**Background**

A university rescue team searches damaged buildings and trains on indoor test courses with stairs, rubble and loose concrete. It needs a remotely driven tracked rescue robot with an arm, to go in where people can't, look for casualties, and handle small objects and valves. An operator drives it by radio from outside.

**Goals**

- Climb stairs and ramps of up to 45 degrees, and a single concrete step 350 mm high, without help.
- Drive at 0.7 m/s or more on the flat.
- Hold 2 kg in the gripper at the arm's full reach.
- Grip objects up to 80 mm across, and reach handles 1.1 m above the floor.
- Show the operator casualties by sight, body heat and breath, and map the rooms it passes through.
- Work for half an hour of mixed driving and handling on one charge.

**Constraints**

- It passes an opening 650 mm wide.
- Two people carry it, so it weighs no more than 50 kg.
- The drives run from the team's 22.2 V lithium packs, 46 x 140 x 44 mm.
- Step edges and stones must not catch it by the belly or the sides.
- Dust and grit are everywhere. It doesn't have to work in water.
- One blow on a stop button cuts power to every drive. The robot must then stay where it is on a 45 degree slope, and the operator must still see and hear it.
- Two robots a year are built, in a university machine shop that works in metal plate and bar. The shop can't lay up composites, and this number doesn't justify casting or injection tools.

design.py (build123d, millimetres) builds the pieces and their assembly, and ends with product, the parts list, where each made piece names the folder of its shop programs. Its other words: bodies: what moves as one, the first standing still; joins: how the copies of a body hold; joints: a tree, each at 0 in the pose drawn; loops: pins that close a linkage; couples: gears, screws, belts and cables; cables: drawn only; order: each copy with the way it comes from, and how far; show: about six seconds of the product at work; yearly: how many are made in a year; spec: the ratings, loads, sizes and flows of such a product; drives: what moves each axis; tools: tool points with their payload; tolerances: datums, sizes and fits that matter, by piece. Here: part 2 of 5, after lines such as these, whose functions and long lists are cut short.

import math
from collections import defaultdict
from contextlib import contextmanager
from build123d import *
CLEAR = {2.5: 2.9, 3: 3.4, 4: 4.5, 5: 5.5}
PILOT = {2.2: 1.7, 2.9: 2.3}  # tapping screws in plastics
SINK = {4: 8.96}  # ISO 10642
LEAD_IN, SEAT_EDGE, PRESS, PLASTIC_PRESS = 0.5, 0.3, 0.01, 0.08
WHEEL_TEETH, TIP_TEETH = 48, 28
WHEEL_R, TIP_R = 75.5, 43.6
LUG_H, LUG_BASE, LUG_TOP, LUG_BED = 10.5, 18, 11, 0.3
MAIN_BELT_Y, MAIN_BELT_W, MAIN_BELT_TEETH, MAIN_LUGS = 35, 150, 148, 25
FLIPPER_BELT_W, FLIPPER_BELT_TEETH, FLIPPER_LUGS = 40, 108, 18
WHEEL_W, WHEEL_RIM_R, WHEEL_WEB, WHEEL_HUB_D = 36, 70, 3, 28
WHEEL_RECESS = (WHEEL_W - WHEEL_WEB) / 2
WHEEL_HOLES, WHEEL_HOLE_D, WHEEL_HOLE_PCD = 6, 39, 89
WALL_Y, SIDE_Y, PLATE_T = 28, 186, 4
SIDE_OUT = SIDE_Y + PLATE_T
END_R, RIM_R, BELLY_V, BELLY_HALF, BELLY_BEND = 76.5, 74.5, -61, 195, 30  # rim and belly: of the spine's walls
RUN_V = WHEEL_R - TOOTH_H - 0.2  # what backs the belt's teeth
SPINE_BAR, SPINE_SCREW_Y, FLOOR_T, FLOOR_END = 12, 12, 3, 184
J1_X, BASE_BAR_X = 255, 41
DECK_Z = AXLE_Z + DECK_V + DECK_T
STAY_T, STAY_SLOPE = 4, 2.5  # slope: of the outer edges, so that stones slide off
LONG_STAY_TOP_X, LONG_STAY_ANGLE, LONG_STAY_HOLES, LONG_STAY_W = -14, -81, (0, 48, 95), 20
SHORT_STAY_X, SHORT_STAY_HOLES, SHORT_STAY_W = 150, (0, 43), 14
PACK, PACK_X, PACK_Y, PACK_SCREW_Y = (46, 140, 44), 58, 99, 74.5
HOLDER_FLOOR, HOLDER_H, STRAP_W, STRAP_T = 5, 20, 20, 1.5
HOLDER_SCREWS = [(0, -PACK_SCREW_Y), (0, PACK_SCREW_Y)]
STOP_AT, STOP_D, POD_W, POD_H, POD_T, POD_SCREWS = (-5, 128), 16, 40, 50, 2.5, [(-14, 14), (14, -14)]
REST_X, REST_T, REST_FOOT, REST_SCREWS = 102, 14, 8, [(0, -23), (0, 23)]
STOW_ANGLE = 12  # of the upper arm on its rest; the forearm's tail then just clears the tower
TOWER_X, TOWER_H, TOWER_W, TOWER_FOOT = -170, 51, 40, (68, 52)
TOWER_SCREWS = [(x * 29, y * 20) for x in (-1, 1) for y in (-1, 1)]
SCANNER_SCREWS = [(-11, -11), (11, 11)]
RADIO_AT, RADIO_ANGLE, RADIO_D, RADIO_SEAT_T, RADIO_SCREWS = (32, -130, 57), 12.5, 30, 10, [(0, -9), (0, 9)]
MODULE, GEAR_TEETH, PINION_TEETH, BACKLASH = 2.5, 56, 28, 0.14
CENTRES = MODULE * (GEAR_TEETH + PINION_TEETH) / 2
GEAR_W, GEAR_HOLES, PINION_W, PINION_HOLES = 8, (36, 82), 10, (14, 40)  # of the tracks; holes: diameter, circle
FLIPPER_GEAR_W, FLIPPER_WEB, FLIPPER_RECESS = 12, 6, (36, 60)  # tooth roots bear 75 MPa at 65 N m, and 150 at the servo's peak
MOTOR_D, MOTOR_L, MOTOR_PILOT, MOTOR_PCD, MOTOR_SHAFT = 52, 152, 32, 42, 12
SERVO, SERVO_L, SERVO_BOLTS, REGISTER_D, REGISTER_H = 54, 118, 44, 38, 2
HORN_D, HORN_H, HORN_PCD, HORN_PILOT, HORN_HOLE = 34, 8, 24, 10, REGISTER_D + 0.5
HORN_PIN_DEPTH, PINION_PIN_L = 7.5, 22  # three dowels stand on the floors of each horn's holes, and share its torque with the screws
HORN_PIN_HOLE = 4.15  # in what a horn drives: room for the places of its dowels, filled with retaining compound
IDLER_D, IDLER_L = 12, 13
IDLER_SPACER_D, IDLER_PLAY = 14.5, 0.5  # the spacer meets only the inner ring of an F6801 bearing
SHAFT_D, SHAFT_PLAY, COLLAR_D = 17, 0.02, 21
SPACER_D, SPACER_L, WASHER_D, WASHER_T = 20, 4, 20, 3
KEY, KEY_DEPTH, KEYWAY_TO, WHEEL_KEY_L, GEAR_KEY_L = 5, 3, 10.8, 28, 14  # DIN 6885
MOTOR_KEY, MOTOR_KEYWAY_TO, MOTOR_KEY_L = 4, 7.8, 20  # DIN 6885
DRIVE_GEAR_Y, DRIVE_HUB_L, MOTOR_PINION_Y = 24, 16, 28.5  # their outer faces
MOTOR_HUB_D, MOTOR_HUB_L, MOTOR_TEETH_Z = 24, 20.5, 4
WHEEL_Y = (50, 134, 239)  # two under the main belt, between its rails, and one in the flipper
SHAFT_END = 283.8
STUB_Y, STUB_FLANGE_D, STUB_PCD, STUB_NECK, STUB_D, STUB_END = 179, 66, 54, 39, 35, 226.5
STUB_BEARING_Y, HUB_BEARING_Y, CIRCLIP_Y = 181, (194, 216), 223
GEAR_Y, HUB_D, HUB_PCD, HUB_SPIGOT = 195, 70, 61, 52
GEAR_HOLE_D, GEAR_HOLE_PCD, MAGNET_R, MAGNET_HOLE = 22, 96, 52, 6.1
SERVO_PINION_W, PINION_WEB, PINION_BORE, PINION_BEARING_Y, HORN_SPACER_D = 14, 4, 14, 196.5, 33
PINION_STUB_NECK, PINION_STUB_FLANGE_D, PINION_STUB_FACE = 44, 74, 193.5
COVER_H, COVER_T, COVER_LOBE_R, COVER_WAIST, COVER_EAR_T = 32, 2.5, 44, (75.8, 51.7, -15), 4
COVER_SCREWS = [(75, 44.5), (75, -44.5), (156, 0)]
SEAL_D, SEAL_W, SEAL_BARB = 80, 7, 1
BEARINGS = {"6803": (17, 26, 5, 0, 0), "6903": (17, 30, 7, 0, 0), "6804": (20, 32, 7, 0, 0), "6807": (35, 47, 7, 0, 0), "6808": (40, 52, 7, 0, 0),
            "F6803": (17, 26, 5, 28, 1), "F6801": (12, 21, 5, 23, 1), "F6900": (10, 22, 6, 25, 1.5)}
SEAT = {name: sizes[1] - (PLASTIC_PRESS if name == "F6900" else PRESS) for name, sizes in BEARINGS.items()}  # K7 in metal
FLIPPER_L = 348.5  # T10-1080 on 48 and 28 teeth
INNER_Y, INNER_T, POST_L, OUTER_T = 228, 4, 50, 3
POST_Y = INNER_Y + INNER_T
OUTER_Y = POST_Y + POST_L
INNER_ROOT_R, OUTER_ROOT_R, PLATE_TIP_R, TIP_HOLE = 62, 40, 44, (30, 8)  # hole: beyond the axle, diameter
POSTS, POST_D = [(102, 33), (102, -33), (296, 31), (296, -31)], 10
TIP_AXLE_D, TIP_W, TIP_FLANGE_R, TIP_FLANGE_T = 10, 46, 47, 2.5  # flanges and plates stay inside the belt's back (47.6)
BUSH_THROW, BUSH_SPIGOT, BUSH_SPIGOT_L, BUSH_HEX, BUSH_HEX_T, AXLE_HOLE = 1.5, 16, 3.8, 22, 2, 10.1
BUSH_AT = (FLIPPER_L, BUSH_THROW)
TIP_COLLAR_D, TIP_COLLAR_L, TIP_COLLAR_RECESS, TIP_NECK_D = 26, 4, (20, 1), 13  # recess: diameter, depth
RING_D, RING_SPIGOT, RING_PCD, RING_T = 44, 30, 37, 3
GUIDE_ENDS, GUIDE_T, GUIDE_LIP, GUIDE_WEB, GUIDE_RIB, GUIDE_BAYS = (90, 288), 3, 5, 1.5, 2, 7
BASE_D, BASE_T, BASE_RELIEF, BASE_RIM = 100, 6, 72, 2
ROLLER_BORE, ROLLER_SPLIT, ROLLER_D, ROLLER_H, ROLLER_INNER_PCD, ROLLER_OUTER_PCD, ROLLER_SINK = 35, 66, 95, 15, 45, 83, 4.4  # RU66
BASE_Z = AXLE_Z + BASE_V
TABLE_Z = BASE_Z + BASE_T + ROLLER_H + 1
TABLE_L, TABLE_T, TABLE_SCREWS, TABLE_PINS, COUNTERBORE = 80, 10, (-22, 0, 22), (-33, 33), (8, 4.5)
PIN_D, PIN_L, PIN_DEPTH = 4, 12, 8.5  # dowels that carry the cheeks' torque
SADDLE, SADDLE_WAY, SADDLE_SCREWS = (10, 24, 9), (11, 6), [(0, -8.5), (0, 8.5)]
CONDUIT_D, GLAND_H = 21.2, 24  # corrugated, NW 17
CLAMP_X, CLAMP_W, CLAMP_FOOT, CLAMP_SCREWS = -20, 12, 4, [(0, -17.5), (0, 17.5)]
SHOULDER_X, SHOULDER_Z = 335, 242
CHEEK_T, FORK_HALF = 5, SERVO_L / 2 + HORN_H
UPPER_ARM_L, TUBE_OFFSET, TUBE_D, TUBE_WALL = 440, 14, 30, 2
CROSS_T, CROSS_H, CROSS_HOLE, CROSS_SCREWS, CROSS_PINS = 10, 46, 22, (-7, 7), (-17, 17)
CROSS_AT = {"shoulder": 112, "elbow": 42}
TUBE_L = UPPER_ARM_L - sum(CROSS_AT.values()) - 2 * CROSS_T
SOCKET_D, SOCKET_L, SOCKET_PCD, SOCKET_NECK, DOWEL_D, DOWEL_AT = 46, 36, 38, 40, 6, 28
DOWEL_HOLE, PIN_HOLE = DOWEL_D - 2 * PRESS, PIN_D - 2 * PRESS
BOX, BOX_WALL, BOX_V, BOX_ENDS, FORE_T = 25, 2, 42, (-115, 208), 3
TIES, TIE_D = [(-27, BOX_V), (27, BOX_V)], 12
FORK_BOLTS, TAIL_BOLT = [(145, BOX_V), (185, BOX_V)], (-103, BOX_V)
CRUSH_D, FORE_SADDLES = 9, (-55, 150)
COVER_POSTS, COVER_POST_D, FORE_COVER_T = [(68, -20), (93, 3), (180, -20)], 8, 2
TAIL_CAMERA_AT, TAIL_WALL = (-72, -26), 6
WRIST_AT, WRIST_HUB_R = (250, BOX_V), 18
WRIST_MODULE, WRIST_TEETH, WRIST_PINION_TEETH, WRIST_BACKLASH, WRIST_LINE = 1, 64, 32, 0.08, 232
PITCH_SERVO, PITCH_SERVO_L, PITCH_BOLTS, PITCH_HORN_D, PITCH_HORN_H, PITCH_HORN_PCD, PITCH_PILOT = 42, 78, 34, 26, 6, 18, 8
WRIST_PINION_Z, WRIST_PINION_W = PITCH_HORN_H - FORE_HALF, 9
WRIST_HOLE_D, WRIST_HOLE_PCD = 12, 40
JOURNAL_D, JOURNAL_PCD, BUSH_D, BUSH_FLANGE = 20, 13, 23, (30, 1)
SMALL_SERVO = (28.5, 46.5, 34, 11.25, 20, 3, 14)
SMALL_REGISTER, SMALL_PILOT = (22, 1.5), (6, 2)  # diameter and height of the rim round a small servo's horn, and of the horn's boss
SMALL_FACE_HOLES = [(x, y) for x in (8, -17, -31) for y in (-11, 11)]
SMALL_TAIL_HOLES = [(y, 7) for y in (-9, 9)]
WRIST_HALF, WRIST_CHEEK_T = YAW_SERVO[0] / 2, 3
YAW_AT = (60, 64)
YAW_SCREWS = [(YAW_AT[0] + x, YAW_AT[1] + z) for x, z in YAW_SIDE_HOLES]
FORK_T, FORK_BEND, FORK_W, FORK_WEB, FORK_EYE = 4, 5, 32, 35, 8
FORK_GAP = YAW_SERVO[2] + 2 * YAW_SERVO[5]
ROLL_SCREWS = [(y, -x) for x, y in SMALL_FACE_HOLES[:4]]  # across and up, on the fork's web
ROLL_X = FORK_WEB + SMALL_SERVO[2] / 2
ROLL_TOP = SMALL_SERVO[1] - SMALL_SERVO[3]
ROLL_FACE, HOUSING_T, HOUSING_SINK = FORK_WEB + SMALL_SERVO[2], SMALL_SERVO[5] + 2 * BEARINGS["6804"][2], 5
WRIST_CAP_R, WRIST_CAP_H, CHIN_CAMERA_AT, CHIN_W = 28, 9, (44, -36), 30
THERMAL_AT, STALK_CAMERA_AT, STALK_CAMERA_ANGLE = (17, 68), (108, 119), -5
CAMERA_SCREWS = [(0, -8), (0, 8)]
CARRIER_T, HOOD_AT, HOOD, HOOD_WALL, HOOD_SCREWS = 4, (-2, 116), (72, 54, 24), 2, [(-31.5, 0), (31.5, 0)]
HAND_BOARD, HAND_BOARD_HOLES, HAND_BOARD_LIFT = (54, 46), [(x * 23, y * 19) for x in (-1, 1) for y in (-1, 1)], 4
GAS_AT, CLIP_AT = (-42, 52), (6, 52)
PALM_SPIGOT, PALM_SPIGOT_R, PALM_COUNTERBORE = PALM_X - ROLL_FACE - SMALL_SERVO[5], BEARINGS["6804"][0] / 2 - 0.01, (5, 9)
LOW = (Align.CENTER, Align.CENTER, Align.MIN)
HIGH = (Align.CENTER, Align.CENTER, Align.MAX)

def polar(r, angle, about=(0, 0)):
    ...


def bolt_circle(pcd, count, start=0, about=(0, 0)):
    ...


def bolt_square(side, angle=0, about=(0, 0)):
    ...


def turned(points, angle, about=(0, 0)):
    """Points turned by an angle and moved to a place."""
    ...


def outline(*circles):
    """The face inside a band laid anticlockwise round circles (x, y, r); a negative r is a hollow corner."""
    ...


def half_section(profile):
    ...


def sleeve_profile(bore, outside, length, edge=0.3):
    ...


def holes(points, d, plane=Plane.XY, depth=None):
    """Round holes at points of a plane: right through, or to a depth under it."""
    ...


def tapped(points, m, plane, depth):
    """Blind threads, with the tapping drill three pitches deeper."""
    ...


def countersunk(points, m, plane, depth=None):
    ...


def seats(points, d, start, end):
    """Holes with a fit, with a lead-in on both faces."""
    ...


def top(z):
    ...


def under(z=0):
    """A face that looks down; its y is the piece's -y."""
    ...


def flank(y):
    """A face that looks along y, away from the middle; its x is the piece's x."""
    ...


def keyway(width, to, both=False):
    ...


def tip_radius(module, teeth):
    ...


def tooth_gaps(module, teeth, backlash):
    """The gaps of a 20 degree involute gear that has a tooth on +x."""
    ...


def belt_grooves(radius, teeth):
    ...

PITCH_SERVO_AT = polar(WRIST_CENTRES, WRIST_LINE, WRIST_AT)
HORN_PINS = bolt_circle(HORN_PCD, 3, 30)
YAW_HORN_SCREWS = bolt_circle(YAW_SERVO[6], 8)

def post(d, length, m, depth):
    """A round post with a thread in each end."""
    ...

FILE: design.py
def make_long_stay():
    with BuildPart() as stay:
        with BuildSketch():
            SlotCenterPoint((LONG_STAY_HOLES[-1] / 2, 0), (0, 0), LONG_STAY_W)
        extrude(amount=STAY_T)
        chamfer(stay.faces().sort_by(Axis.Z)[-1].edges(), STAY_SLOPE)
        with BuildSketch(), Locations(*(((a + b) / 2, 0) for a, b in zip(LONG_STAY_HOLES, LONG_STAY_HOLES[1:]))):
            SlotOverall(28, 7)
        extrude(amount=STAY_T, mode=Mode.SUBTRACT)
        holes([(s, 0) for s in LONG_STAY_HOLES], CLEAR[4])
    return stay.part


def make_short_stay():
    with BuildPart() as stay:
        with BuildSketch():
            SlotCenterPoint((SHORT_STAY_HOLES[-1] / 2, 0), (0, 0), SHORT_STAY_W)
        extrude(amount=STAY_T)
        chamfer(stay.faces().sort_by(Axis.Z)[-1].edges(), STAY_SLOPE)
        holes([(s, 0) for s in SHORT_STAY_HOLES], CLEAR[4])
    return stay.part


def make_pack_holder():
    with BuildPart() as holder:
        with BuildSketch():
            RectangleRounded(PACK[0] + 6, PACK[1] + 6, 4)
            with Locations(*HOLDER_SCREWS):
                Circle(4)
        extrude(amount=HOLDER_H)
        with Locations((0, 0, HOLDER_FLOOR)):
            Box(PACK[0] + 1, PACK[1] + 1, HOLDER_H, align=LOW, mode=Mode.SUBTRACT)
        with BuildSketch(Plane.XZ):  # the strap's way
            Rectangle(PACK[0] + 10, 2 * HOLDER_H)
            with Locations((0, STRAP_T + 0.5)):
                Rectangle(PACK[0], HOLDER_FLOOR - STRAP_T - 0.5, align=(Align.CENTER, Align.MIN), mode=Mode.SUBTRACT)
        extrude(amount=STRAP_W / 2 + 1, both=True, mode=Mode.SUBTRACT)
        holes(HOLDER_SCREWS, PILOT[2.9], under(), 10)
    return holder.part


def make_stop_pod():
    with BuildPart() as pod:
        with BuildSketch():
            RectangleRounded(POD_W, POD_W, 6)
        extrude(amount=POD_H)
        fillet(pod.faces().sort_by(Axis.Z)[-1].edges(), 2)
        with BuildSketch():
            RectangleRounded(POD_W - 2 * POD_T, POD_W - 2 * POD_T, 6 - POD_T)
            with Locations(*POD_SCREWS):
                Rectangle(8, 8, mode=Mode.SUBTRACT)
        extrude(amount=POD_H - POD_T, mode=Mode.SUBTRACT)
        with BuildSketch(Plane.XZ):  # the lead's way
            SlotCenterToCenter(6, 5, rotation=90)
        extrude(amount=POD_W, mode=Mode.SUBTRACT)
        holes([(0, 0)], STOP_D + 0.3)
        holes([(x, -y) for x, y in POD_SCREWS], PILOT[2.9], under(), 10)
    return pod.part


def make_arm_rest():
    slope = math.radians(STOW_ANGLE)
    tube_z = SHOULDER_Z + (SHOULDER_X - REST_X) * math.tan(slope) + TUBE_OFFSET / math.cos(slope) - DECK_Z
    with BuildPart() as rest:
        with BuildSketch(Plane.YZ):
            Polygon((-29, 0), (29, 0), (29, REST_FOOT), (17, REST_FOOT), (14, tube_z - 9), (-14, tube_z - 9), (-17, REST_FOOT), (-29, REST_FOOT), align=None)
            with Locations((0, REST_FOOT)):
                RectangleRounded(19, tube_z - 34, 9, align=(Align.CENTER, Align.MIN), mode=Mode.SUBTRACT)
        extrude(amount=REST_T / 2, both=True)
        holes([(0, 0)], TUBE_D + 0.5, Plane((0, 0, tube_z), z_dir=(-math.cos(slope), 0, math.sin(slope))))
        holes(REST_SCREWS, CLEAR[3])
    return rest.part


RADIO_SEAT = Plane(RADIO_AT, x_dir=Vector(0, 0, -1).rotate(Axis.Y, -RADIO_ANGLE), z_dir=Vector(1, 0, 0).rotate(Axis.Y, -RADIO_ANGLE))


def make_tower():
    with BuildPart() as tower:
        with BuildSketch():
            RectangleRounded(*TOWER_FOOT, 5)
        extrude(amount=4)
        with BuildSketch():
            RectangleRounded(TOWER_W, TOWER_W, 4)
        extrude(amount=TOWER_H)
        with BuildSketch(Plane.XZ.offset(TOWER_W / 2 - 1)), Locations((0, 28)):  # the radio's arm
            Rectangle(20, 28)
        with BuildSketch(Plane.XZ.offset(-RADIO_AT[1] - 17)), Locations(polar(RADIO_SEAT_T / 2, 180 + RADIO_ANGLE, RADIO_AT[::2])):
            Rectangle(14, 26, rotation=RADIO_ANGLE)
        loft()
        with BuildSketch(RADIO_SEAT), Locations((0, 4)):
            RectangleRounded(RADIO_D, RADIO_D + 12, 8)
        extrude(amount=-RADIO_SEAT_T)
        Box(TOWER_W - 6, TOWER_W - 6, TOWER_H - 4, align=LOW, mode=Mode.SUBTRACT)
        holes(TOWER_SCREWS, CLEAR[3], top(4), 4)
        holes(SCANNER_SCREWS, CLEAR[3], top(TOWER_H), 4)
        holes([(0, 0)], 12, top(TOWER_H), 4)
        holes([(0, 24)], 12, Plane.YZ.offset(TOWER_W / 2), 4)
        holes(RADIO_SCREWS, CLEAR[3], RADIO_SEAT, RADIO_SEAT_T)
    return tower.part


# ================================================================ tracks and their drive
WHEEL = [(SHAFT_D / 2, 0, LEAD_IN), (WHEEL_R, 0, LEAD_IN), (WHEEL_R, WHEEL_W, LEAD_IN), (SHAFT_D / 2, WHEEL_W, LEAD_IN)]


def make_flipper_wheel():  # hub
    with BuildPart() as wheel:
        revolve(half_section(WHEEL), Axis.Z)
        extrude(belt_grooves(WHEEL_R, WHEEL_TEETH), amount=WHEEL_W, mode=Mode.SUBTRACT)
        with BuildSketch(top(WHEEL_W), under()):
            Circle(WHEEL_RIM_R)
            Circle(WHEEL_HUB_D / 2, mode=Mode.SUBTRACT)
        extrude(amount=-WHEEL_RECESS, mode=Mode.SUBTRACT)
        keyway(KEY, KEYWAY_TO)
    return wheel.part


def make_track_wheel():
    """The flipper's wheel, lightened."""
    blank = make_flipper_wheel()
    with BuildPart() as wheel:
        add(blank)
        holes(bolt_circle(WHEEL_HOLE_PCD, WHEEL_HOLES), WHEEL_HOLE_D)
    return wheel.part


def shaft_profile(start):
    r, collar = (SHAFT_D - SHAFT_PLAY) / 2, (WHEEL_Y[0] + WHEEL_W, WHEEL_Y[1])
    return [(0, start), (r, start, LEAD_IN), (r, collar[0]), (COLLAR_D / 2, collar[0], 0.3), (COLLAR_D / 2, collar[1], 0.3), (r, collar[1]), (r, SHAFT_END, LEAD_IN), (0, SHAFT_END)]


WHEEL_KEYS = [(y + WHEEL_W / 2, WHEEL_KEY_L) for y in WHEEL_Y]
# The drive gear has two square-ended keys, in keyways that are open to the shaft's end: 44 MPa on their flanks, 120 at the motor's peak.
GEAR_KEY_Y = DRIVE_GEAR_Y - 0.1 - GEAR_KEY_L / 2
GEAR_KEYWAY = (GEAR_KEY_Y - KEY / 2, GEAR_KEY_L + 2 * KEY)
DRIVE_SHAFT_START = DRIVE_GEAR_Y - DRIVE_HUB_L + 0.2
KEY_SEAT = SHAFT_D / 2 - KEY_DEPTH


def shaft(start, keys, opposite, ends):
    with BuildPart() as bar:
        revolve(half_section(shaft_profile(start)), Axis.Z)
        for k, y, length in [(1, *key) for key in keys] + [(-1, *key) for key in opposite]:
            with BuildSketch(Plane.YZ.offset(k * KEY_SEAT)), Locations((0, y)):
                SlotOverall(length, KEY, rotation=90)
            extrude(amount=k * KEY, mode=Mode.SUBTRACT)
        for end in ends:
            tapped([(0, 0)], 5, end, 11)
    return bar.part


def make_drive_shaft():
    return shaft(DRIVE_SHAFT_START, WHEEL_KEYS + [GEAR_KEYWAY], [GEAR_KEYWAY], (top(SHAFT_END), under(DRIVE_SHAFT_START)))


def make_idler_shaft():
    """It drives only a flipper's belt: at the motor's peak 45 MPa of torsion, and 75 MPa on a key's flank."""
    return shaft(WALL_Y, WHEEL_KEYS, [], (top(SHAFT_END),))


def revolved(profile):
    with BuildPart() as piece:
        revolve(half_section(profile), Axis.Z)
    return piece.part


SLEEVE_Y = STUB_BEARING_Y + BEARINGS["6903"][2]
SPACER = sleeve_profile(SHAFT_D + 0.1, SPACER_D, SPACER_L, 0.2)
INNER_SPACER = sleeve_profile(SHAFT_D + 0.1, SPACER_D, WHEEL_Y[0] - WALL_Y - BEARINGS["F6803"][2], 0.2)
OUTER_SPACER = sleeve_profile(SHAFT_D + 0.1, SPACER_D, STUB_BEARING_Y - WHEEL_Y[1] - WHEEL_W, 0.2)
SLEEVE = sleeve_profile(SHAFT_D + 0.1, SPACER_D, WHEEL_Y[2] - SLEEVE_Y, 0.2)
END_WASHER = sleeve_profile(CLEAR[5], WASHER_D, WASHER_T)


def make_spacer():
    return revolved(SPACER)


def make_inner_spacer():
    return revolved(INNER_SPACER)


def make_outer_spacer():
    return revolved(OUTER_SPACER)


def make_sleeve():
    return revolved(SLEEVE)


def make_end_washer():
    return revolved(END_WASHER)


GEAR_R, PINION_R = tip_radius(MODULE, GEAR_TEETH), tip_radius(MODULE, PINION_TEETH)
DRIVE_GEAR = [(SHAFT_D / 2, 0, LEAD_IN), (GEAR_R, 0), (GEAR_R, GEAR_W), (16, GEAR_W), (16, DRIVE_HUB_L, LEAD_IN), (SHAFT_D / 2, DRIVE_HUB_L, LEAD_IN)]
MOTOR_TEETH = (MOTOR_TEETH_Z, MOTOR_TEETH_Z + PINION_W)
MOTOR_PINION = [(MOTOR_SHAFT / 2, 0, LEAD_IN), (MOTOR_HUB_D / 2, 0, LEAD_IN), (MOTOR_HUB_D / 2, MOTOR_TEETH[0], 0.8), (PINION_R, MOTOR_TEETH[0]), (PINION_R, MOTOR_TEETH[1]),
                (MOTOR_HUB_D / 2, MOTOR_TEETH[1], 0.8), (MOTOR_HUB_D / 2, MOTOR_HUB_L, LEAD_IN), (MOTOR_SHAFT / 2, MOTOR_HUB_L, LEAD_IN)]


def make_drive_gear():
    with BuildPart() as gear:
        revolve(half_section(DRIVE_GEAR), Axis.Z)
        extrude(tooth_gaps(MODULE, GEAR_TEETH, BACKLASH), amount=GEAR_W, mode=Mode.SUBTRACT)
        holes(bolt_circle(GEAR_HOLES[1], 6), GEAR_HOLES[0])
        keyway(KEY, KEYWAY_TO, both=True)
    return gear.part


def make_motor_pinion():
    # Its bore and keyway are stopped off for case-hardening, and stay soft
    with BuildPart() as pinion:
        revolve(half_section(MOTOR_PINION), Axis.Z)
        extrude(tooth_gaps(MODULE, PINION_TEETH, BACKLASH), amount=MOTOR_HUB_L, mode=Mode.SUBTRACT)
        holes(bolt_circle(PINION_HOLES[1], 6, 30), PINION_HOLES[0])
        keyway(MOTOR_KEY, MOTOR_KEYWAY_TO)
    return pinion.part


def lug(length):
    """Its sides are its draft."""
    with BuildPart() as block:
        with BuildSketch(Plane.XZ.offset(LUG_BED)):
            Rectangle(LUG_BASE, length)
        with BuildSketch(Plane.XZ.offset(-LUG_H)):
            Rectangle(LUG_TOP, length - 2)
        loft()
        fillet(block.faces().sort_by(Axis.Y)[-1].edges().filter_by(Axis.Z), 2)
    return block.part


def make_main_lug():
    return lug(MAIN_BELT_W)


def make_flipper_lug():
    return lug(FLIPPER_BELT_W)


# ================================================================ flipper drive
STUB = [(SEAT["6903"] / 2, STUB_Y, LEAD_IN), (STUB_FLANGE_D / 2, STUB_Y, LEAD_IN), (STUB_FLANGE_D / 2, SIDE_Y, LEAD_IN), (STUB_NECK / 2 - 0.02, SIDE_Y),
        (STUB_NECK / 2 - 0.02, HUB_BEARING_Y[0], LEAD_IN), (STUB_D / 2, HUB_BEARING_Y[0]), (STUB_D / 2, STUB_END, LEAD_IN), (13, STUB_END, LEAD_IN), (13, SLEEVE_Y), (SEAT["6903"] / 2, SLEEVE_Y)]
CIRCLIP_GROOVE = (33, 1.6)  # DIN 471, 35


def make_stub_axle():
    with BuildPart() as stub:
        revolve(half_section(STUB), Axis.Z)
        with BuildSketch(top(CIRCLIP_Y)):
            Circle(STUB_D)
            Circle(CIRCLIP_GROOVE[0] / 2, mode=Mode.SUBTRACT)
        extrude(amount=CIRCLIP_GROOVE[1], mode=Mode.SUBTRACT)
        holes(bolt_circle(STUB_PCD, 4, 45), 5)
    return stub.part


HUB_BORE, HUB_STEP = SEAT["6807"] / 2, HUB_BEARING_Y[0] + BEARINGS["6807"][2]
FLIPPER_GEAR = [(HUB_BORE, GEAR_Y, LEAD_IN), (GEAR_R, GEAR_Y), (GEAR_R, GEAR_Y + FLIPPER_GEAR_W), (HUB_D / 2, GEAR_Y + FLIPPER_GEAR_W), (HUB_D / 2, INNER_Y, 1),
                (HUB_SPIGOT / 2 - 0.1, INNER_Y), (HUB_SPIGOT / 2 - 0.1, POST_Y - 0.5, LEAD_IN), (HUB_BORE, POST_Y - 0.5, LEAD_IN),
                (HUB_BORE, HUB_BEARING_Y[1]), (HUB_BORE - 1.5, HUB_BEARING_Y[1]), (HUB_BORE - 1.5, HUB_STEP), (HUB_BORE, HUB_STEP)]


def make_flipper_gear():
    with BuildPart() as gear:
        revolve(half_section(FLIPPER_GEAR), Axis.Z)
        extrude(tooth_gaps(MODULE, GEAR_TEETH, BACKLASH), amount=INNER_Y, mode=Mode.SUBTRACT)
        with BuildSketch(top(GEAR_Y + FLIPPER_WEB)):
            Circle(FLIPPER_RECESS[1])
            Circle(FLIPPER_RECESS[0], mode=Mode.SUBTRACT)
        extrude(amount=FLIPPER_GEAR_W, mode=Mode.SUBTRACT)
        holes(bolt_circle(GEAR_HOLE_PCD, 8, 22.5), GEAR_HOLE_D)
        holes([(MAGNET_R, 0)], MAGNET_HOLE, under(GEAR_Y), 3)
        tapped(bolt_circle(HUB_PCD, 6), 5, top(INNER_Y), 12)
    return gear.part


PINION_FACE = SIDE_Y + HORN_H + SERVO_PINION_W
PINION_SEAT_R, PINION_SHOULDER = SEAT["6808"] / 2, PINION_FACE - PINION_BEARING_Y - BEARINGS["6808"][2]
SERVO_PINION = [(PINION_BORE / 2, 0, LEAD_IN), (PINION_R, 0), (PINION_R, SERVO_PINION_W), (PINION_SEAT_R, SERVO_PINION_W, LEAD_IN), (PINION_SEAT_R, PINION_SHOULDER),
                (PINION_SEAT_R - 1.5, PINION_SHOULDER), (PINION_SEAT_R - 1.5, PINION_WEB), (PINION_BORE / 2, PINION_WEB)]
HORN_SPACER = sleeve_profile(HORN_PILOT + 0.2, HORN_SPACER_D, SERVO_PINION_W - PINION_WEB)
PINION_JOURNAL_R, PINION_STUB_END = BEARINGS["6808"][0] / 2 - 0.01, PINION_BEARING_Y + BEARINGS["6808"][2] - 0.2
PINION_STUB = [(REGISTER_D / 2, SIDE_Y + 0.3, SEAT_EDGE), (PINION_STUB_NECK / 2 - 0.02, SIDE_Y + 0.3, LEAD_IN), (PINION_STUB_NECK / 2 - 0.02, SIDE_OUT), (PINION_STUB_FLANGE_D / 2, SIDE_OUT),
               (PINION_STUB_FLANGE_D / 2, PINION_STUB_FACE), (PINION_JOURNAL_R, PINION_STUB_FACE), (PINION_JOURNAL_R, PINION_STUB_END, LEAD_IN),
               (HORN_D / 2 + 0.5, PINION_STUB_END, SEAT_EDGE), (HORN_D / 2 + 0.5, SIDE_Y + REGISTER_H + 0.5), (REGISTER_D / 2, SIDE_Y + REGISTER_H + 0.5)]


def make_servo_pinion():
    """A cup that holds its bearing; z = 0 is its outer face."""
    with BuildPart() as pinion:
        revolve(half_section(SERVO_PINION), Axis.Z)
        extrude(tooth_gaps(MODULE, PINION_TEETH, BACKLASH), amount=SERVO_PINION_W, mode=Mode.SUBTRACT)
        holes(bolt_circle(HORN_PCD, 6), CLEAR[4])
        holes(HORN_PINS, HORN_PIN_HOLE)
    return pinion.part


def make_pinion_stub():
    """Sits in the side plate, centres the servo, and carries the pinion's bearing round the horn."""
    with BuildPart() as stub:
        revolve(half_section(PINION_STUB), Axis.Z)
        countersunk(bolt_square(SERVO_BOLTS), 4, top(PINION_STUB_FACE))
    return stub.part

def make_horn_spacer():
    with BuildPart() as spacer:
        revolve(half_section(HORN_SPACER), Axis.Z)
        holes(bolt_circle(HORN_PCD, 6), CLEAR[4])
        holes(HORN_PINS, HORN_PIN_HOLE)
    return spacer.part


def cover_section(inset):
    x, y, r = COVER_WAIST
    return outline((0, 0, END_R - inset), (x, -y, r - inset), (CENTRES, 0, COVER_LOBE_R - inset), (x, y, r - inset))


def make_gear_cover():
    # It is bedded on a bead of sealant, which also plugs the hole of the Hall switch's lead
    with BuildPart() as cover:
        extrude(cover_section(0), amount=COVER_H)
        fillet(cover.faces().sort_by(Axis.Z)[-1].edges(), 5)
        with BuildSketch():  # ears
            with Locations(*((x, y * 0.9) for x, y in COVER_SCREWS[:2])):
                Circle(12)
            with Locations((COVER_SCREWS[2][0] - 4, 0)):
                SlotOverall(22, 14)
        extrude(amount=COVER_EAR_T)
        extrude(cover_section(COVER_T), amount=COVER_H - COVER_T - 1, mode=Mode.SUBTRACT)
        with Locations((0, 0, COVER_H)):  # the seal's seat
            Cylinder(SEAL_D / 2 + 3, SEAL_BARB + SEAL_W + 2, align=HIGH)
        holes([(0, 0)], SEAL_D, top(COVER_H - SEAL_BARB), SEAL_W)
        with Locations((0, 0, COVER_H)):  # a barb keeps the seal in
            Cone(SEAL_D / 2 - 0.5, SEAL_D / 2 + 0.2, SEAL_BARB, align=HIGH, mode=Mode.SUBTRACT)
        holes([(0, 0)], HUB_D + 3)
        with Locations((CENTRES, 0, COVER_H)):  # the gears run in grease; a screw shuts the filling hole
            Cylinder(4, 7, align=HIGH)
        holes([(CENTRES, 0)], PILOT[2.9])
        holes(COVER_SCREWS, CLEAR[4])
    return cover.part


# ================================================================ flippers
def make_inner_plate():
    with BuildPart() as plate:
        extrude(outline((0, 0, INNER_ROOT_R), (FLIPPER_L, 0, PLATE_TIP_R)), amount=INNER_T)
        holes([(0, 0)], HUB_SPIGOT)
        holes(bolt_circle(HUB_PCD, 6), CLEAR[5])
        holes(POSTS, CLEAR[4])
        holes([BUSH_AT], BUSH_SPIGOT)
        window = outline((-19, 13, 4), (0, 0, -16), (24, 13, 4), (23, 24, 5), (0, 26, 11), (-29, 32, 5))
        for shown in (window, mirror(window, Plane.XZ, mode=Mode.PRIVATE)):
            extrude(Pos(FLIPPER_L, 0) * shown, amount=INNER_T, both=True, mode=Mode.SUBTRACT)
    return plate.part


def make_outer_plate():
    with BuildPart() as plate:
        extrude(outline((0, 0, OUTER_ROOT_R), (FLIPPER_L, 0, PLATE_TIP_R)), amount=OUTER_T)
        holes([(0, 0)], RING_SPIGOT + 0.2)
        holes(bolt_circle(RING_PCD, 4, 45), 3)
        holes(POSTS, CLEAR[4])
        holes([(FLIPPER_L + TIP_HOLE[0], 0)], TIP_HOLE[1])
        holes([BUSH_AT], BUSH_SPIGOT)
    return plate.part


RING_BEARING_Y = WHEEL_Y[2] + WHEEL_W + SPACER_L
RING_TOP = OUTER_Y + OUTER_T + RING_T
HUB_RING = [(SEAT["6803"] / 2, RING_BEARING_Y, 0.3), (RING_SPIGOT / 2, RING_BEARING_Y, LEAD_IN), (RING_SPIGOT / 2, OUTER_Y + OUTER_T), (RING_D / 2, OUTER_Y + OUTER_T),
            (RING_D / 2, RING_TOP, LEAD_IN), (11.5, RING_TOP, LEAD_IN), (11.5, RING_BEARING_Y + BEARINGS["6803"][2]), (SEAT["6803"] / 2, RING_BEARING_Y + BEARINGS["6803"][2])]


def make_hub_ring():
    with BuildPart() as ring:
        revolve(half_section(HUB_RING), Axis.Z)
        holes(bolt_circle(RING_PCD, 4, 45), CLEAR[3])
    return ring.part


def make_flipper_post():
    return post(POST_D, POST_L, 4, 10)


def make_belt_guide():
    """A ribbed I-beam that backs both runs of the flipper's belt, and keeps it between two lips."""
    lean = math.asin((WHEEL_R - TIP_R) / FLIPPER_L)
    edge = lambda x, rise: (RUN_V + rise - x * math.sin(lean)) / math.cos(lean)
    wedge = lambda rise, x0, x1: [(x0, -edge(x0, rise)), (x1, -edge(x1, rise)), (x1, edge(x1, rise)), (x0, edge(x0, rise))]
    (start, end), half = GUIDE_ENDS, POST_L / 2 - 0.2
    with BuildPart() as guide:
        with BuildSketch():
            Polygon(*wedge(GUIDE_LIP, start, end), align=None)
            Polygon(*wedge(-GUIDE_T, start + GUIDE_RIB, end - GUIDE_RIB), align=None, mode=Mode.SUBTRACT)
            with Locations(*(((x + (start if x < FLIPPER_L / 2 else end)) / 2, y) for x, y in POSTS)):
                SlotOverall(18, 10)
            with Locations(*POSTS):
                Circle(POST_D / 2 + 2.5)
        extrude(amount=half, both=True)
        with BuildSketch():
            Polygon(*wedge(0, start, end), align=None)
        extrude(amount=GUIDE_WEB / 2, both=True)
        for x in (start + (end - start) * k / GUIDE_BAYS for k in range(1, GUIDE_BAYS)):
            wall = edge(x, -GUIDE_T / 2)
            side = [(-wall, 0.5 - half), (20 - wall, -5), (wall - 20, -5), (wall, 0.5 - half)]
            with BuildSketch(Plane.YZ.offset(x)):
                Polygon(*side, *((-y, -z) for y, z in side), align=None)
            extrude(amount=GUIDE_RIB / 2, both=True)
        with BuildSketch():
            Polygon(*wedge(GUIDE_LIP + 1, start - 1, end + 1), align=None)
            Polygon(*wedge(0, start - 2, end + 2), align=None, mode=Mode.SUBTRACT)
        extrude(amount=FLIPPER_BELT_W / 2 + 1, both=True, mode=Mode.SUBTRACT)
        holes(POSTS, POST_D + 0.5)
    return guide.part


TIP_SHOULDER = POST_L / 2 - TIP_COLLAR_L - BEARINGS["F6900"][2]
TIP_HUB = POST_L / 2 - TIP_COLLAR_L - BEARINGS["F6900"][4]


def make_tip_pulley():
    with BuildPart() as pulley:
        Cylinder(TIP_R, TIP_W)
        extrude(belt_grooves(TIP_R, TIP_TEETH), amount=TIP_W, both=True, mode=Mode.SUBTRACT)
        with BuildSketch(top(TIP_W / 2), under(-TIP_W / 2)):
            Circle(TIP_FLANGE_R)
        extrude(amount=-TIP_FLANGE_T)
        with BuildSketch(top(TIP_W / 2), under(-TIP_W / 2)):
            Circle(TIP_R - 7)
            Circle(16, mode=Mode.SUBTRACT)
            with PolarLocations(0, 3):
                Rectangle(2 * TIP_R, 2.5, mode=Mode.SUBTRACT)
        extrude(amount=1.5 - TIP_W / 2, mode=Mode.SUBTRACT)
        for face in (top(TIP_W / 2), under(-TIP_W / 2)):  # the collars run in these recesses, and shield the bearings
            holes([(0, 0)], TIP_COLLAR_D + 1.5, face, TIP_W / 2 - TIP_HUB)
        seats([(0, 0)], SEAT["F6900"], -TIP_HUB, TIP_HUB)
    return pulley.part


AXLE_END = POST_L / 2 + OUTER_T - 0.5
TIP_AXLE = [(0, -AXLE_END), (TIP_AXLE_D / 2, -AXLE_END, 0.3), (TIP_AXLE_D / 2, -TIP_SHOULDER), (TIP_NECK_D / 2, -TIP_SHOULDER),
            (TIP_NECK_D / 2, TIP_SHOULDER), (TIP_AXLE_D / 2, TIP_SHOULDER), (TIP_AXLE_D / 2, AXLE_END, 0.3), (0, AXLE_END)]
TIP_COLLAR = [(AXLE_HOLE / 2, 0, 0.2), (TIP_NECK_D / 2, 0, 0.1), (TIP_NECK_D / 2, 0.5), (TIP_COLLAR_D / 2, 0.5), (TIP_COLLAR_D / 2, TIP_COLLAR_L, 0.1),
              (TIP_COLLAR_RECESS[0] / 2, TIP_COLLAR_L, 0.1), (TIP_COLLAR_RECESS[0] / 2, TIP_COLLAR_L - TIP_COLLAR_RECESS[1]), (AXLE_HOLE / 2, TIP_COLLAR_L - TIP_COLLAR_RECESS[1])]
BUSH_SPIGOT_R = BUSH_SPIGOT / 2 - 0.04


def make_tip_axle():
    with BuildPart() as axle:
        revolve(half_section(TIP_AXLE), Axis.Z)
        for end in (top(AXLE_END), under(-AXLE_END)):
            tapped([(0, 0)], 5, end, 11)
    return axle.part


def make_tip_collar():
    """Spreads the clamp's force from the bearing's inner ring over the plate."""
    return revolved(TIP_COLLAR)


def make_eccentric_bush():
    """z = 0 is the plate's outer face, and z the axle."""
    with BuildPart() as bush:
        with BuildSketch() as hexagon:
            RegularPolygon(BUSH_HEX / 2, 6, major_radius=False)
            fillet(hexagon.vertices(), 5)
        extrude(amount=BUSH_HEX_T)
        with Locations((0, BUSH_THROW)):
            Cylinder(BUSH_SPIGOT_R, BUSH_SPIGOT_L, align=HIGH)
        chamfer(bush.faces().sort_by(Axis.Z)[0].edges(), SEAT_EDGE)
        holes([(0, 0)], AXLE_HOLE, under(-BUSH_SPIGOT_L), BUSH_SPIGOT_L)
        holes([(0, 0)], CLEAR[5])
    return bush.part


# ================================================================ turret and upper arm
BASE_SCREWS = [(x * BASE_BAR_X, y * SPINE_SCREW_Y) for x in (-1, 1) for y in (-1, 1)]
# The roller ring's recess and the servo's register are bored together, so that ring and horn share one axis.
TURRET_BASE = [(REGISTER_D / 2, 0, SEAT_EDGE), (BASE_D / 2, 0, LEAD_IN), (BASE_D / 2, BASE_T + BASE_RIM, LEAD_IN), (ROLLER_D / 2 + 0.01, BASE_T + BASE_RIM, LEAD_IN),
               (ROLLER_D / 2 + 0.01, BASE_T), (BASE_RELIEF / 2, BASE_T), (BASE_RELIEF / 2, BASE_T - 1), (REGISTER_D / 2, BASE_T - 1, LEAD_IN)]


def make_turret_base():
    with BuildPart() as base:
        revolve(half_section(TURRET_BASE), Axis.Z)
        countersunk(bolt_square(SERVO_BOLTS), 4, top(BASE_T - 1))
        countersunk(BASE_SCREWS, 4, top(BASE_T))
        with Locations(*((x, y, BASE_T) for x, y in BASE_SCREWS)):  # the countersink runs out in the rim
            Cone(SINK[4] / 2, SINK[4] / 2 + BASE_RIM, BASE_RIM, align=LOW, mode=Mode.SUBTRACT)
        holes(bolt_circle(ROLLER_OUTER_PCD, 8), 4)
    return base.part


TABLE_SPIGOT, TABLE_SPIGOT_R = TABLE_Z - BASE_Z - HORN_H, ROLLER_BORE / 2 - 0.02
TABLE_PAD, TABLE_PAD_R = TABLE_Z - BASE_Z - BASE_T - ROLLER_H, ROLLER_SPLIT / 2 - 4


def pinned(face, screws, m, depth, pins):
    """A row of threads and dowel holes in the edge of a plate."""
    tapped([(x, 0) for x in screws], m, face, depth)
    holes([(x, 0) for x in pins], PIN_HOLE, face, PIN_DEPTH)


def make_turntable():
    # Its spigot is faced to fit, so that it meets the horn as the pad meets the roller ring
    with BuildPart() as table:
        Box(TABLE_L, 2 * FORK_HALF, TABLE_T, align=LOW)
        Cylinder(TABLE_PAD_R, TABLE_PAD, align=HIGH)
        Cylinder(TABLE_SPIGOT_R, TABLE_SPIGOT, align=HIGH)
        chamfer(table.faces().sort_by(Axis.Z)[0].edges(), 0.3)
        with BuildSketch(), Locations((0, 41), (0, -41)):
            RectangleRounded(60, 16, 6)
        extrude(amount=TABLE_T, mode=Mode.SUBTRACT)
        screws = bolt_circle(HORN_PCD, 6) + bolt_circle(ROLLER_INNER_PCD, 8, 22.5)
        holes(screws, CLEAR[4])
        holes(screws, COUNTERBORE[0], top(TABLE_T), COUNTERBORE[1])
        holes([(0, 0)], HORN_PILOT)
        holes([(x, -y) for x, y in HORN_PINS], HORN_PIN_HOLE, under(-TABLE_SPIGOT), HORN_PIN_DEPTH)
        holes(turned(CLAMP_SCREWS, 0, (CLAMP_X, 0)), 3)
        for k in (-1, 1):
            pinned(flank(k * FORK_HALF).shift_origin((0, k * FORK_HALF, TABLE_T / 2)), TABLE_SCREWS, 5, 11, TABLE_PINS)
    return table.part


def make_cable_saddle():
    with BuildPart() as saddle:
        Box(*SADDLE, align=LOW)
        with BuildSketch(Plane.YZ):
            RectangleRounded(SADDLE_WAY[0], 2 * SADDLE_WAY[1], 2)
        extrude(amount=SADDLE[0], both=True, mode=Mode.SUBTRACT)
        holes(SADDLE_SCREWS, CLEAR[3])
    return saddle.part


def make_conduit_clamp():
    """Squeezes the arm's conduit on to the turntable."""
    r = CONDUIT_D / 2
    with BuildPart() as clamp:
        with BuildSketch(Plane.YZ):
            SlotCenterToCenter(CONDUIT_D - 1, CONDUIT_D + 6, rotation=90)
            Rectangle(2 * CLAMP_SCREWS[1][1] + 10, 2 * CLAMP_FOOT)
            SlotCenterToCenter(CONDUIT_D - 1, CONDUIT_D, rotation=90, mode=Mode.SUBTRACT)
            Rectangle(10 * r, 4 * r, align=(Align.CENTER, Align.MAX), mode=Mode.SUBTRACT)
        extrude(amount=CLAMP_W / 2, both=True)
        holes(CLAMP_SCREWS, CLEAR[3])
    return clamp.part


SHOULDER_ON_CHEEK = (SHOULDER_X - J1_X, SHOULDER_Z - TABLE_Z - TABLE_T / 2)


def turret_cheek(bore):
    with BuildPart() as cheek:
        extrude(outline((-31, 1, 9), (40, 1, 9), (*SHOULDER_ON_CHEEK, 27), (8, 24, 14)), amount=CHEEK_T)
        extrude(outline((2, 16, 4), (42, 17, 4), (42, 35, 4), (12, 25, 4)), amount=CHEEK_T, mode=Mode.SUBTRACT)
        holes([(x, 0) for x in TABLE_SCREWS], CLEAR[5])
        holes([(x, 0) for x in TABLE_PINS], PIN_D)
        seats([SHOULDER_ON_CHEEK], bore, 0, CHEEK_T)
        if bore == HORN_PILOT:
            holes(bolt_circle(HORN_PCD, 6, 0, SHOULDER_ON_CHEEK), CLEAR[4])
            holes(turned(HORN_PINS, 0, SHOULDER_ON_CHEEK), HORN_PIN_HOLE)
    return cheek.part


def make_turret_drive_cheek():
    return turret_cheek(HORN_PILOT)


def make_turret_idler_cheek():
    return turret_cheek(SEAT["F6801"])


IDLER_SPACER = sleeve_profile(IDLER_D + 0.1, IDLER_SPACER_D, HORN_H - BEARINGS["F6801"][4] - IDLER_PLAY, 0.2)


def make_idler_spacer():
    """Sits on a servo's idler stub and keeps the flanged bearing in its cheek."""
    return revolved(IDLER_SPACER)


def cross_holes(joint, row):
    return [(CROSS_AT[joint] + CROSS_T / 2, TUBE_OFFSET + v) for v in row]


def servo_cheek(joint, hump, windows):
    corner, (foot, head) = SERVO_BOLTS / 2, cross_holes(joint, CROSS_PINS)
    with BuildPart() as cheek:
        extrude(outline((-corner, -corner, 6), (corner, -corner, 6), (foot[0] + 1, foot[1], 7), (head[0] + 1, head[1], 7), *hump, (-corner, corner, 6)), amount=CHEEK_T)
        for window in windows:
            extrude(outline(*window), amount=CHEEK_T, mode=Mode.SUBTRACT)
        holes([(0, 0)], HORN_HOLE)
        holes(bolt_square(SERVO_BOLTS) + cross_holes(joint, CROSS_SCREWS), CLEAR[4])
        holes([foot, head], PIN_D)
    return cheek.part


def make_shoulder_cheek():
    return servo_cheek("shoulder", [(32, 34, 14)], [[(40, -10, 4), (78, -2, 4), (40, 26, 4)], [(62, 29, 4), (101, 2, 4), (101, 26, 4)]])


def make_elbow_cheek():
    return servo_cheek("elbow", [], [])


def make_cross_plate():
    with BuildPart() as plate:
        Box(CROSS_H, SERVO_L, CROSS_T, align=LOW)
        with BuildSketch(), Locations((0, 34), (0, -34)):
            RectangleRounded(32, 18, 6)
        extrude(amount=CROSS_T, mode=Mode.SUBTRACT)
        holes([(0, 0)], CROSS_HOLE)
        holes(bolt_circle(SOCKET_PCD, 4, 45), CLEAR[4])
        for k in (-1, 1):
            pinned(flank(k * SERVO_L / 2).shift_origin((0, k * SERVO_L / 2, CROSS_T / 2)), CROSS_SCREWS, 4, 10.5, CROSS_PINS)
    return plate.part


SOCKET = [(TUBE_D / 2 + 0.05, 0, LEAD_IN), (SOCKET_D / 2, 0, LEAD_IN), (SOCKET_D / 2, 20, 1), (SOCKET_NECK / 2, 20), (SOCKET_NECK / 2, SOCKET_L, 1), (TUBE_D / 2 + 0.05, SOCKET_L, LEAD_IN)]


def make_tube_socket():
    with BuildPart() as socket:
        revolve(half_section(SOCKET), Axis.Z)
        tapped(bolt_circle(SOCKET_PCD, 4, 45), 4, under(), 12)
        holes([(0, DOWEL_AT)], DOWEL_HOLE, Plane.XZ)
    return socket.part


def make_arm_tube():
    with BuildPart() as tube:
        with BuildSketch():
            Circle(TUBE_D / 2)
            Circle(TUBE_D / 2 - TUBE_WALL, mode=Mode.SUBTRACT)
        extrude(amount=TUBE_L)
        holes([(0, DOWEL_AT), (0, TUBE_L - DOWEL_AT)], DOWEL_D, Plane.XZ)
    return tube.part


# ================================================================ forearm
def make_forearm_plate():
    edge = BOX_V + BOX / 2
    with BuildPart() as plate:
        extrude(outline((0, -3, 33), (PITCH_SERVO_AT[0] - 4, -2, 33), (*WRIST_AT, WRIST_HUB_R), (222, edge + 20, -20), (-34, edge - 8, 8)), amount=FORE_T)
        extrude(outline((112, -20, 6), (160, -20, 6), (175, 16, 6), (112, 16, 6)), amount=FORE_T, mode=Mode.SUBTRACT)
        seats([(0, 0)], HORN_PILOT, 0, FORE_T)
        holes(bolt_circle(HORN_PCD, 6) + COVER_POSTS, CLEAR[4])
        holes(HORN_PINS, HORN_PIN_HOLE)
        holes(TIES + FORK_BOLTS, CLEAR[5])
        holes([PITCH_SERVO_AT], PITCH_HORN_D + 1)
        holes(bolt_square(PITCH_BOLTS, WRIST_LINE, PITCH_SERVO_AT), CLEAR[3])
        seats([WRIST_AT], BUSH_D, 0, FORE_T)
    return plate.part


def make_forearm_cover():
    with BuildPart() as cover:
        extrude(outline((0, -3.5, 32.5), (PITCH_SERVO_AT[0] - 12, -3.5, 32.5)), amount=FORE_COVER_T)
        holes([(0, 0)], 40)
        holes(COVER_POSTS, CLEAR[4])
    return cover.part


def make_wrist_plate():
    with BuildPart() as plate:
        with BuildSketch():
            with Locations(WRIST_AT):
                Circle(WRIST_HUB_R)
                with Locations((8, 0)):
                    RectangleRounded(130, BOX, 4, align=(Align.MAX, Align.CENTER))
        extrude(amount=FORE_T)
        holes(FORK_BOLTS, CLEAR[5])
        seats([WRIST_AT], BUSH_D, 0, FORE_T)
    return plate.part


def make_forearm_tube():
    with BuildPart() as tube:
        with BuildSketch(Plane.YZ.offset(BOX_ENDS[0])):
            Rectangle(BOX, BOX)
            Rectangle(BOX - 2 * BOX_WALL, BOX - 2 * BOX_WALL, mode=Mode.SUBTRACT)
        extrude(amount=BOX_ENDS[1] - BOX_ENDS[0])
        holes([(u, 0) for u, _ in TIES + FORK_BOLTS], CLEAR[5])
        holes([(u, 0) for u, _ in TIES + FORK_BOLTS], CRUSH_D + 0.1, top(BOX / 2), BOX_WALL)
        holes([(TAIL_BOLT[0], 0)], CLEAR[4])
        holes([at for u in FORE_SADDLES for at in turned(SADDLE_SCREWS, 0, (u, 0))], PILOT[2.9], flank(BOX / 2), BOX_WALL)
    return tube.part


CRUSH_SLEEVE = sleeve_profile(CLEAR[5], CRUSH_D, BOX - BOX_WALL, 0.2)


def make_crush_sleeve():
    """Carries a bolt's preload across the forearm's tube."""
    return revolved(CRUSH_SLEEVE)


def make_cover_post():
    return post(COVER_POST_D, BOX, 4, 8)


def make_elbow_tie():
    return post(TIE_D, 2 * FORK_HALF, 5, 14)


def make_elbow_idler_cheek():
    with BuildPart() as cheek:
        extrude(outline((0, 0, 17), (*TIES[1], 8), (*TIES[0], 8)), amount=CHEEK_T)
        extrude(outline((0, 24, 4), (13, 39, 4), (-13, 39, 4)), amount=CHEEK_T, mode=Mode.SUBTRACT)
        seats([(0, 0)], SEAT["F6801"], 0, CHEEK_T)
        holes(TIES, CLEAR[5])
    return cheek.part


TAIL_EYE = (BOX_ENDS[0] - 36, 22)


def make_tail_bracket():
    """Plugs the forearm's tail, carries the rear camera and leads the cable round."""
    end, (x, v) = BOX_ENDS[0], TAIL_CAMERA_AT
    with BuildPart() as bracket:
        extrude(outline((end - 32, -10, 9), (end - 6, 8, 5), (end - 4, BOX_V - 2, 4), (end - 20, BOX_V - 2, 5), (end - 46, 24, 11)), amount=BOX / 2, both=True)
        with BuildSketch():
            Polygon((end - 12, 12), (x + TAIL_WALL, 12), (x + TAIL_WALL, 18), (end - 12, 24), align=None)
            with Locations((x, 15)):
                Rectangle(TAIL_WALL, 15 - v + 14, align=(Align.MIN, Align.MAX))
            with Locations((end, BOX_V)):
                Rectangle(10, BOX, align=(Align.MAX, Align.CENTER))
        extrude(amount=BOX / 2, both=True)
        with Locations((end, BOX_V)):
            Box(24, BOX - 2 * BOX_WALL - 0.4, BOX - 2 * BOX_WALL - 0.4, align=(Align.MIN, Align.CENTER, Align.CENTER))
        holes([TAIL_EYE], 20)
        holes([(end - 29, -6)], 12)
        holes([TAIL_BOLT], CLEAR[4])
        holes(turned(CAMERA_SCREWS, 0, (v, 0)), CLEAR[2.5], Plane.YZ.offset(x + TAIL_WALL), TAIL_WALL)
    return bracket.part


# ================================================================ wrist
WRIST_GEAR_R, WRIST_TEETH_Z = tip_radius(WRIST_MODULE, WRIST_TEETH), (WRIST_PINION_Z + 0.5, WRIST_PINION_Z + WRIST_PINION_W - 0.5)
JOURNAL_R, JOURNAL_Z = JOURNAL_D / 2 - 0.03, BOX / 2 - BUSH_FLANGE[1] - 0.2  # the shoulders run against the bushes' flanges, inside the plates
WRIST_GEAR = [(0, -WRIST_HALF), (JOURNAL_R, -WRIST_HALF, LEAD_IN), (JOURNAL_R, -JOURNAL_Z), (11.25, -JOURNAL_Z), (11.25, WRIST_TEETH_Z[0]), (WRIST_GEAR_R, WRIST_TEETH_Z[0]),
              (WRIST_GEAR_R, WRIST_TEETH_Z[1]), (11.25, WRIST_TEETH_Z[1]), (11.25, JOURNAL_Z), (JOURNAL_R, JOURNAL_Z), (JOURNAL_R, WRIST_HALF, LEAD_IN), (0, WRIST_HALF)]
WRIST_PINION = [(PITCH_PILOT / 2, 0, 0.3), (tip_radius(WRIST_MODULE, WRIST_PINION_TEETH), 0), (tip_radius(WRIST_MODULE, WRIST_PINION_TEETH), WRIST_PINION_W), (PITCH_PILOT / 2, WRIST_PINION_W, 0.3)]


def make_wrist_gear():
    with BuildPart() as gear:
        revolve(half_section(WRIST_GEAR), Axis.Z)
        extrude(tooth_gaps(WRIST_MODULE, WRIST_TEETH, WRIST_BACKLASH), amount=BOX, both=True, mode=Mode.SUBTRACT)
        holes(bolt_circle(WRIST_HOLE_PCD, 6), WRIST_HOLE_D)
        for end in (top(WRIST_HALF), under(-WRIST_HALF)):
            tapped(bolt_circle(JOURNAL_PCD, 4, 45), 3, end, 8)
        tapped([(0, 0)], 4, top(WRIST_HALF), 9)
    return gear.part


def make_wrist_pinion():
    with BuildPart() as pinion:
        revolve(half_section(WRIST_PINION), Axis.Z)
        extrude(tooth_gaps(WRIST_MODULE, WRIST_PINION_TEETH, WRIST_BACKLASH), amount=WRIST_PINION_W, mode=Mode.SUBTRACT)
        holes(bolt_circle(PITCH_HORN_PCD, 4), CLEAR[3])
    return pinion.part


def make_wrist_cheek():
    x, y = YAW_AT
    with BuildPart() as cheek:
        extrude(outline((0, 0, WRIST_HUB_R), (48, y - 26, -6), (x - 8, y, 20), (21, y + 15, 5), (-3, 44, -17)), amount=WRIST_CHEEK_T)
        holes(bolt_circle(JOURNAL_PCD, 4, 45), CLEAR[3])
        holes([(0, 0)], CLEAR[4])
        holes(YAW_SCREWS, CLEAR[2.5])
        holes([(x - 8, y)], 18)
    return cheek.part


ROLL_HOLE = SMALL_SERVO[4] + 1


def make_yaw_fork():
    """z is the yaw axis and x points along the hand."""
    with BuildPart() as fork:
        with BuildSketch(Plane.XZ):
            with Locations((FORK_WEB, 0)):
                RectangleRounded(2 * FORK_WEB, FORK_GAP + 2 * FORK_T, FORK_BEND + FORK_T, align=(Align.MAX, Align.CENTER))
            with Locations((FORK_WEB - FORK_T, 0)):
                RectangleRounded(3 * FORK_WEB, FORK_GAP, FORK_BEND, align=(Align.MAX, Align.CENTER), mode=Mode.SUBTRACT)
        extrude(amount=FORK_W / 2, both=True)
        with BuildSketch():
            SlotCenterPoint((FORK_WEB, 0), (0, 0), FORK_W)
        extrude(amount=FORK_GAP, both=True, mode=Mode.INTERSECT)
        holes(YAW_HORN_SCREWS, CLEAR[2.5])
        holes([(0, 0)], FORK_EYE)
        holes([(0, 0)], ROLL_HOLE, Plane.YZ.offset(FORK_WEB), FORK_T)
        holes(ROLL_SCREWS, CLEAR[2.5], Plane.YZ.offset(FORK_WEB), FORK_T)
    return fork.part


HOUSING_SCREWS, HOUSING_RELIEF = SMALL_FACE_HOLES[2:], 28


def make_roll_housing():
    """Holds the two bearings that take the hand's overhang, 4.6 N m or 660 N on each, off the roll servo's horn."""
    # It is centred on the servo's rim by a bore that is cut with the bearings' seat, and the palm on the horn's boss: each within 0.02.
    with BuildPart() as housing:
        extrude(outline((0, 0, 20), *((x, y, 4) for x, y in reversed(HOUSING_SCREWS[2:]))), amount=HOUSING_T)
        holes([(0, 0)], SMALL_REGISTER[0])
        Cone(SMALL_REGISTER[0] / 2 + SEAT_EDGE, SMALL_REGISTER[0] / 2 - SEAT_EDGE, 2 * SEAT_EDGE, align=LOW, mode=Mode.SUBTRACT)
        holes([(0, 0)], HOUSING_RELIEF, top(HOUSING_T), 2 * BEARINGS["6804"][2] + 0.5)
        holes([(0, 0)], SEAT["6804"], top(HOUSING_T), 2 * BEARINGS["6804"][2])
        with Locations((0, 0, HOUSING_T)):
            Cone(SEAT["6804"] / 2 - SEAT_EDGE, SEAT["6804"] / 2 + SEAT_EDGE, 2 * SEAT_EDGE, align=HIGH, mode=Mode.SUBTRACT)
        holes(HOUSING_SCREWS, CLEAR[2.5])
        holes(HOUSING_SCREWS, PALM_COUNTERBORE[0], top(HOUSING_T), HOUSING_SINK)
    return housing.part


def facing(x, y, angle=0):
    """A seat in a side view that looks along x, tilted up by an angle; its y runs across."""
    return Plane((x, y, 0), x_dir=(*polar(1, angle + 90), 0), z_dir=(*polar(1, angle), 0))


MOUNT_SCREWS = [(ROLL_X + z, y) for y, z in SMALL_TAIL_HOLES]
MOUNT_T = 3


def make_sensor_mount():
    """Stands on the roll servo: a box for the thermal camera, open to the front and one side, and a stalk for the hand camera."""
    (x, y), seat, mouth, far = THERMAL_AT, facing(*STALK_CAMERA_AT, STALK_CAMERA_ANGLE), 54, -19.5
    with BuildPart() as mount:
        with BuildSketch(top(far)):
            Polygon((x - MOUNT_T, ROLL_TOP), (ROLL_FACE, ROLL_TOP), (ROLL_FACE, ROLL_TOP + MOUNT_T), (mouth, ROLL_TOP + MOUNT_T), (mouth, y + 26), (x - MOUNT_T, y + 26), align=None)
        extrude(amount=15 - far)
        with Locations((x, y + 22, far + MOUNT_T)):
            Box(mouth, y + 15 - ROLL_TOP, 40, align=(Align.MIN, Align.MAX, Align.MIN), mode=Mode.SUBTRACT)
        with BuildSketch():
            Polygon((36, y + 24), (mouth, y + 22), (84, y + 43), (STALK_CAMERA_AT[0] - 1.5, STALK_CAMERA_AT[1] - 5), (STALK_CAMERA_AT[0] - 1, STALK_CAMERA_AT[1] + 4), (80, y + 52), align=None)
        extrude(amount=4, both=True)
        with BuildSketch(seat):
            RectangleRounded(18, 24, 3)
        extrude(amount=-MOUNT_T)
        holes(CAMERA_SCREWS, CLEAR[2.5], seat, MOUNT_T)
        holes(CAMERA_SCREWS, CLEAR[2.5], facing(x, y), MOUNT_T)
        holes(MOUNT_SCREWS, CLEAR[2.5], Plane.XZ.offset(-ROLL_TOP), MOUNT_T + 1)
    return mount.part


CHIN_SEAT = facing(*CHIN_CAMERA_AT).shift_origin((*CHIN_CAMERA_AT, CHIN_W / 2))


def make_wrist_cap():
    """Covers the wrist's hub screws, whose heads clock it, and carries a camera under the hand."""
    x, y = CHIN_CAMERA_AT
    with BuildPart() as cap:
        Cylinder(WRIST_CAP_R, WRIST_CAP_H, align=LOW)
        chamfer(cap.faces().sort_by(Axis.Z)[-1].edges(), 3)
        with BuildSketch():
            Polygon((15, -14), (x + 2, y + 14), (x + 22, y + 16), (x + 16, y + 34), (20, 10), align=None)
        extrude(amount=WRIST_CAP_H - 3)
        extrude(outline((x + 1, y - 13, 4), (x + 28, y - 13, 4), (x + 28, y + 13, 4), (x + 16, y + 22, 6), (x + 1, y + 13, 4)), amount=CHIN_W)
        with Locations((x, y, CHIN_W / 2)):
            Box(40, 24, 25, align=(Align.MIN, Align.CENTER, Align.CENTER), mode=Mode.SUBTRACT)
        holes([(x + 14, y)], 14)
        holes(CAMERA_SCREWS, CLEAR[2.5], CHIN_SEAT, MOUNT_T)
        holes(bolt_circle(JOURNAL_PCD, 4, 45), 6.2, under(), 3)
        holes(bolt_circle(34, 6), 9, top(WRIST_CAP_H), 6)
        holes([(0, 0)], CLEAR[4])
    return cap.part


CARRIER_SCREWS = YAW_SCREWS[2:]


def make_board_carrier():
    with BuildPart() as carrier:
        with BuildSketch():
            with Locations(HOOD_AT):
                RectangleRounded(*HOOD[:2], 4)
            with Locations((12, 66)):
                RectangleRounded(44, 56, 5)
            with Locations((GAS_AT[0] + 16, GAS_AT[1])):
                RectangleRounded(56, 28, 5)
        extrude(amount=CARRIER_T)
        with Locations(*turned(HAND_BOARD_HOLES, 0, HOOD_AT)):
            Cylinder(2.75, CARRIER_T + HAND_BOARD_LIFT, align=LOW)
        with Locations(CLIP_AT):  # cable clip
            Box(22, 14, CARRIER_T + 14, align=LOW)
        holes([(CLIP_AT[0], CARRIER_T + 6.5)], 11, Plane.XZ)
        holes(turned(HAND_BOARD_HOLES, 0, HOOD_AT), PILOT[2.2])
        holes(CARRIER_SCREWS + turned(CAMERA_SCREWS, 0, GAS_AT) + turned(HOOD_SCREWS, 0, HOOD_AT), CLEAR[2.5])
    return carrier.part
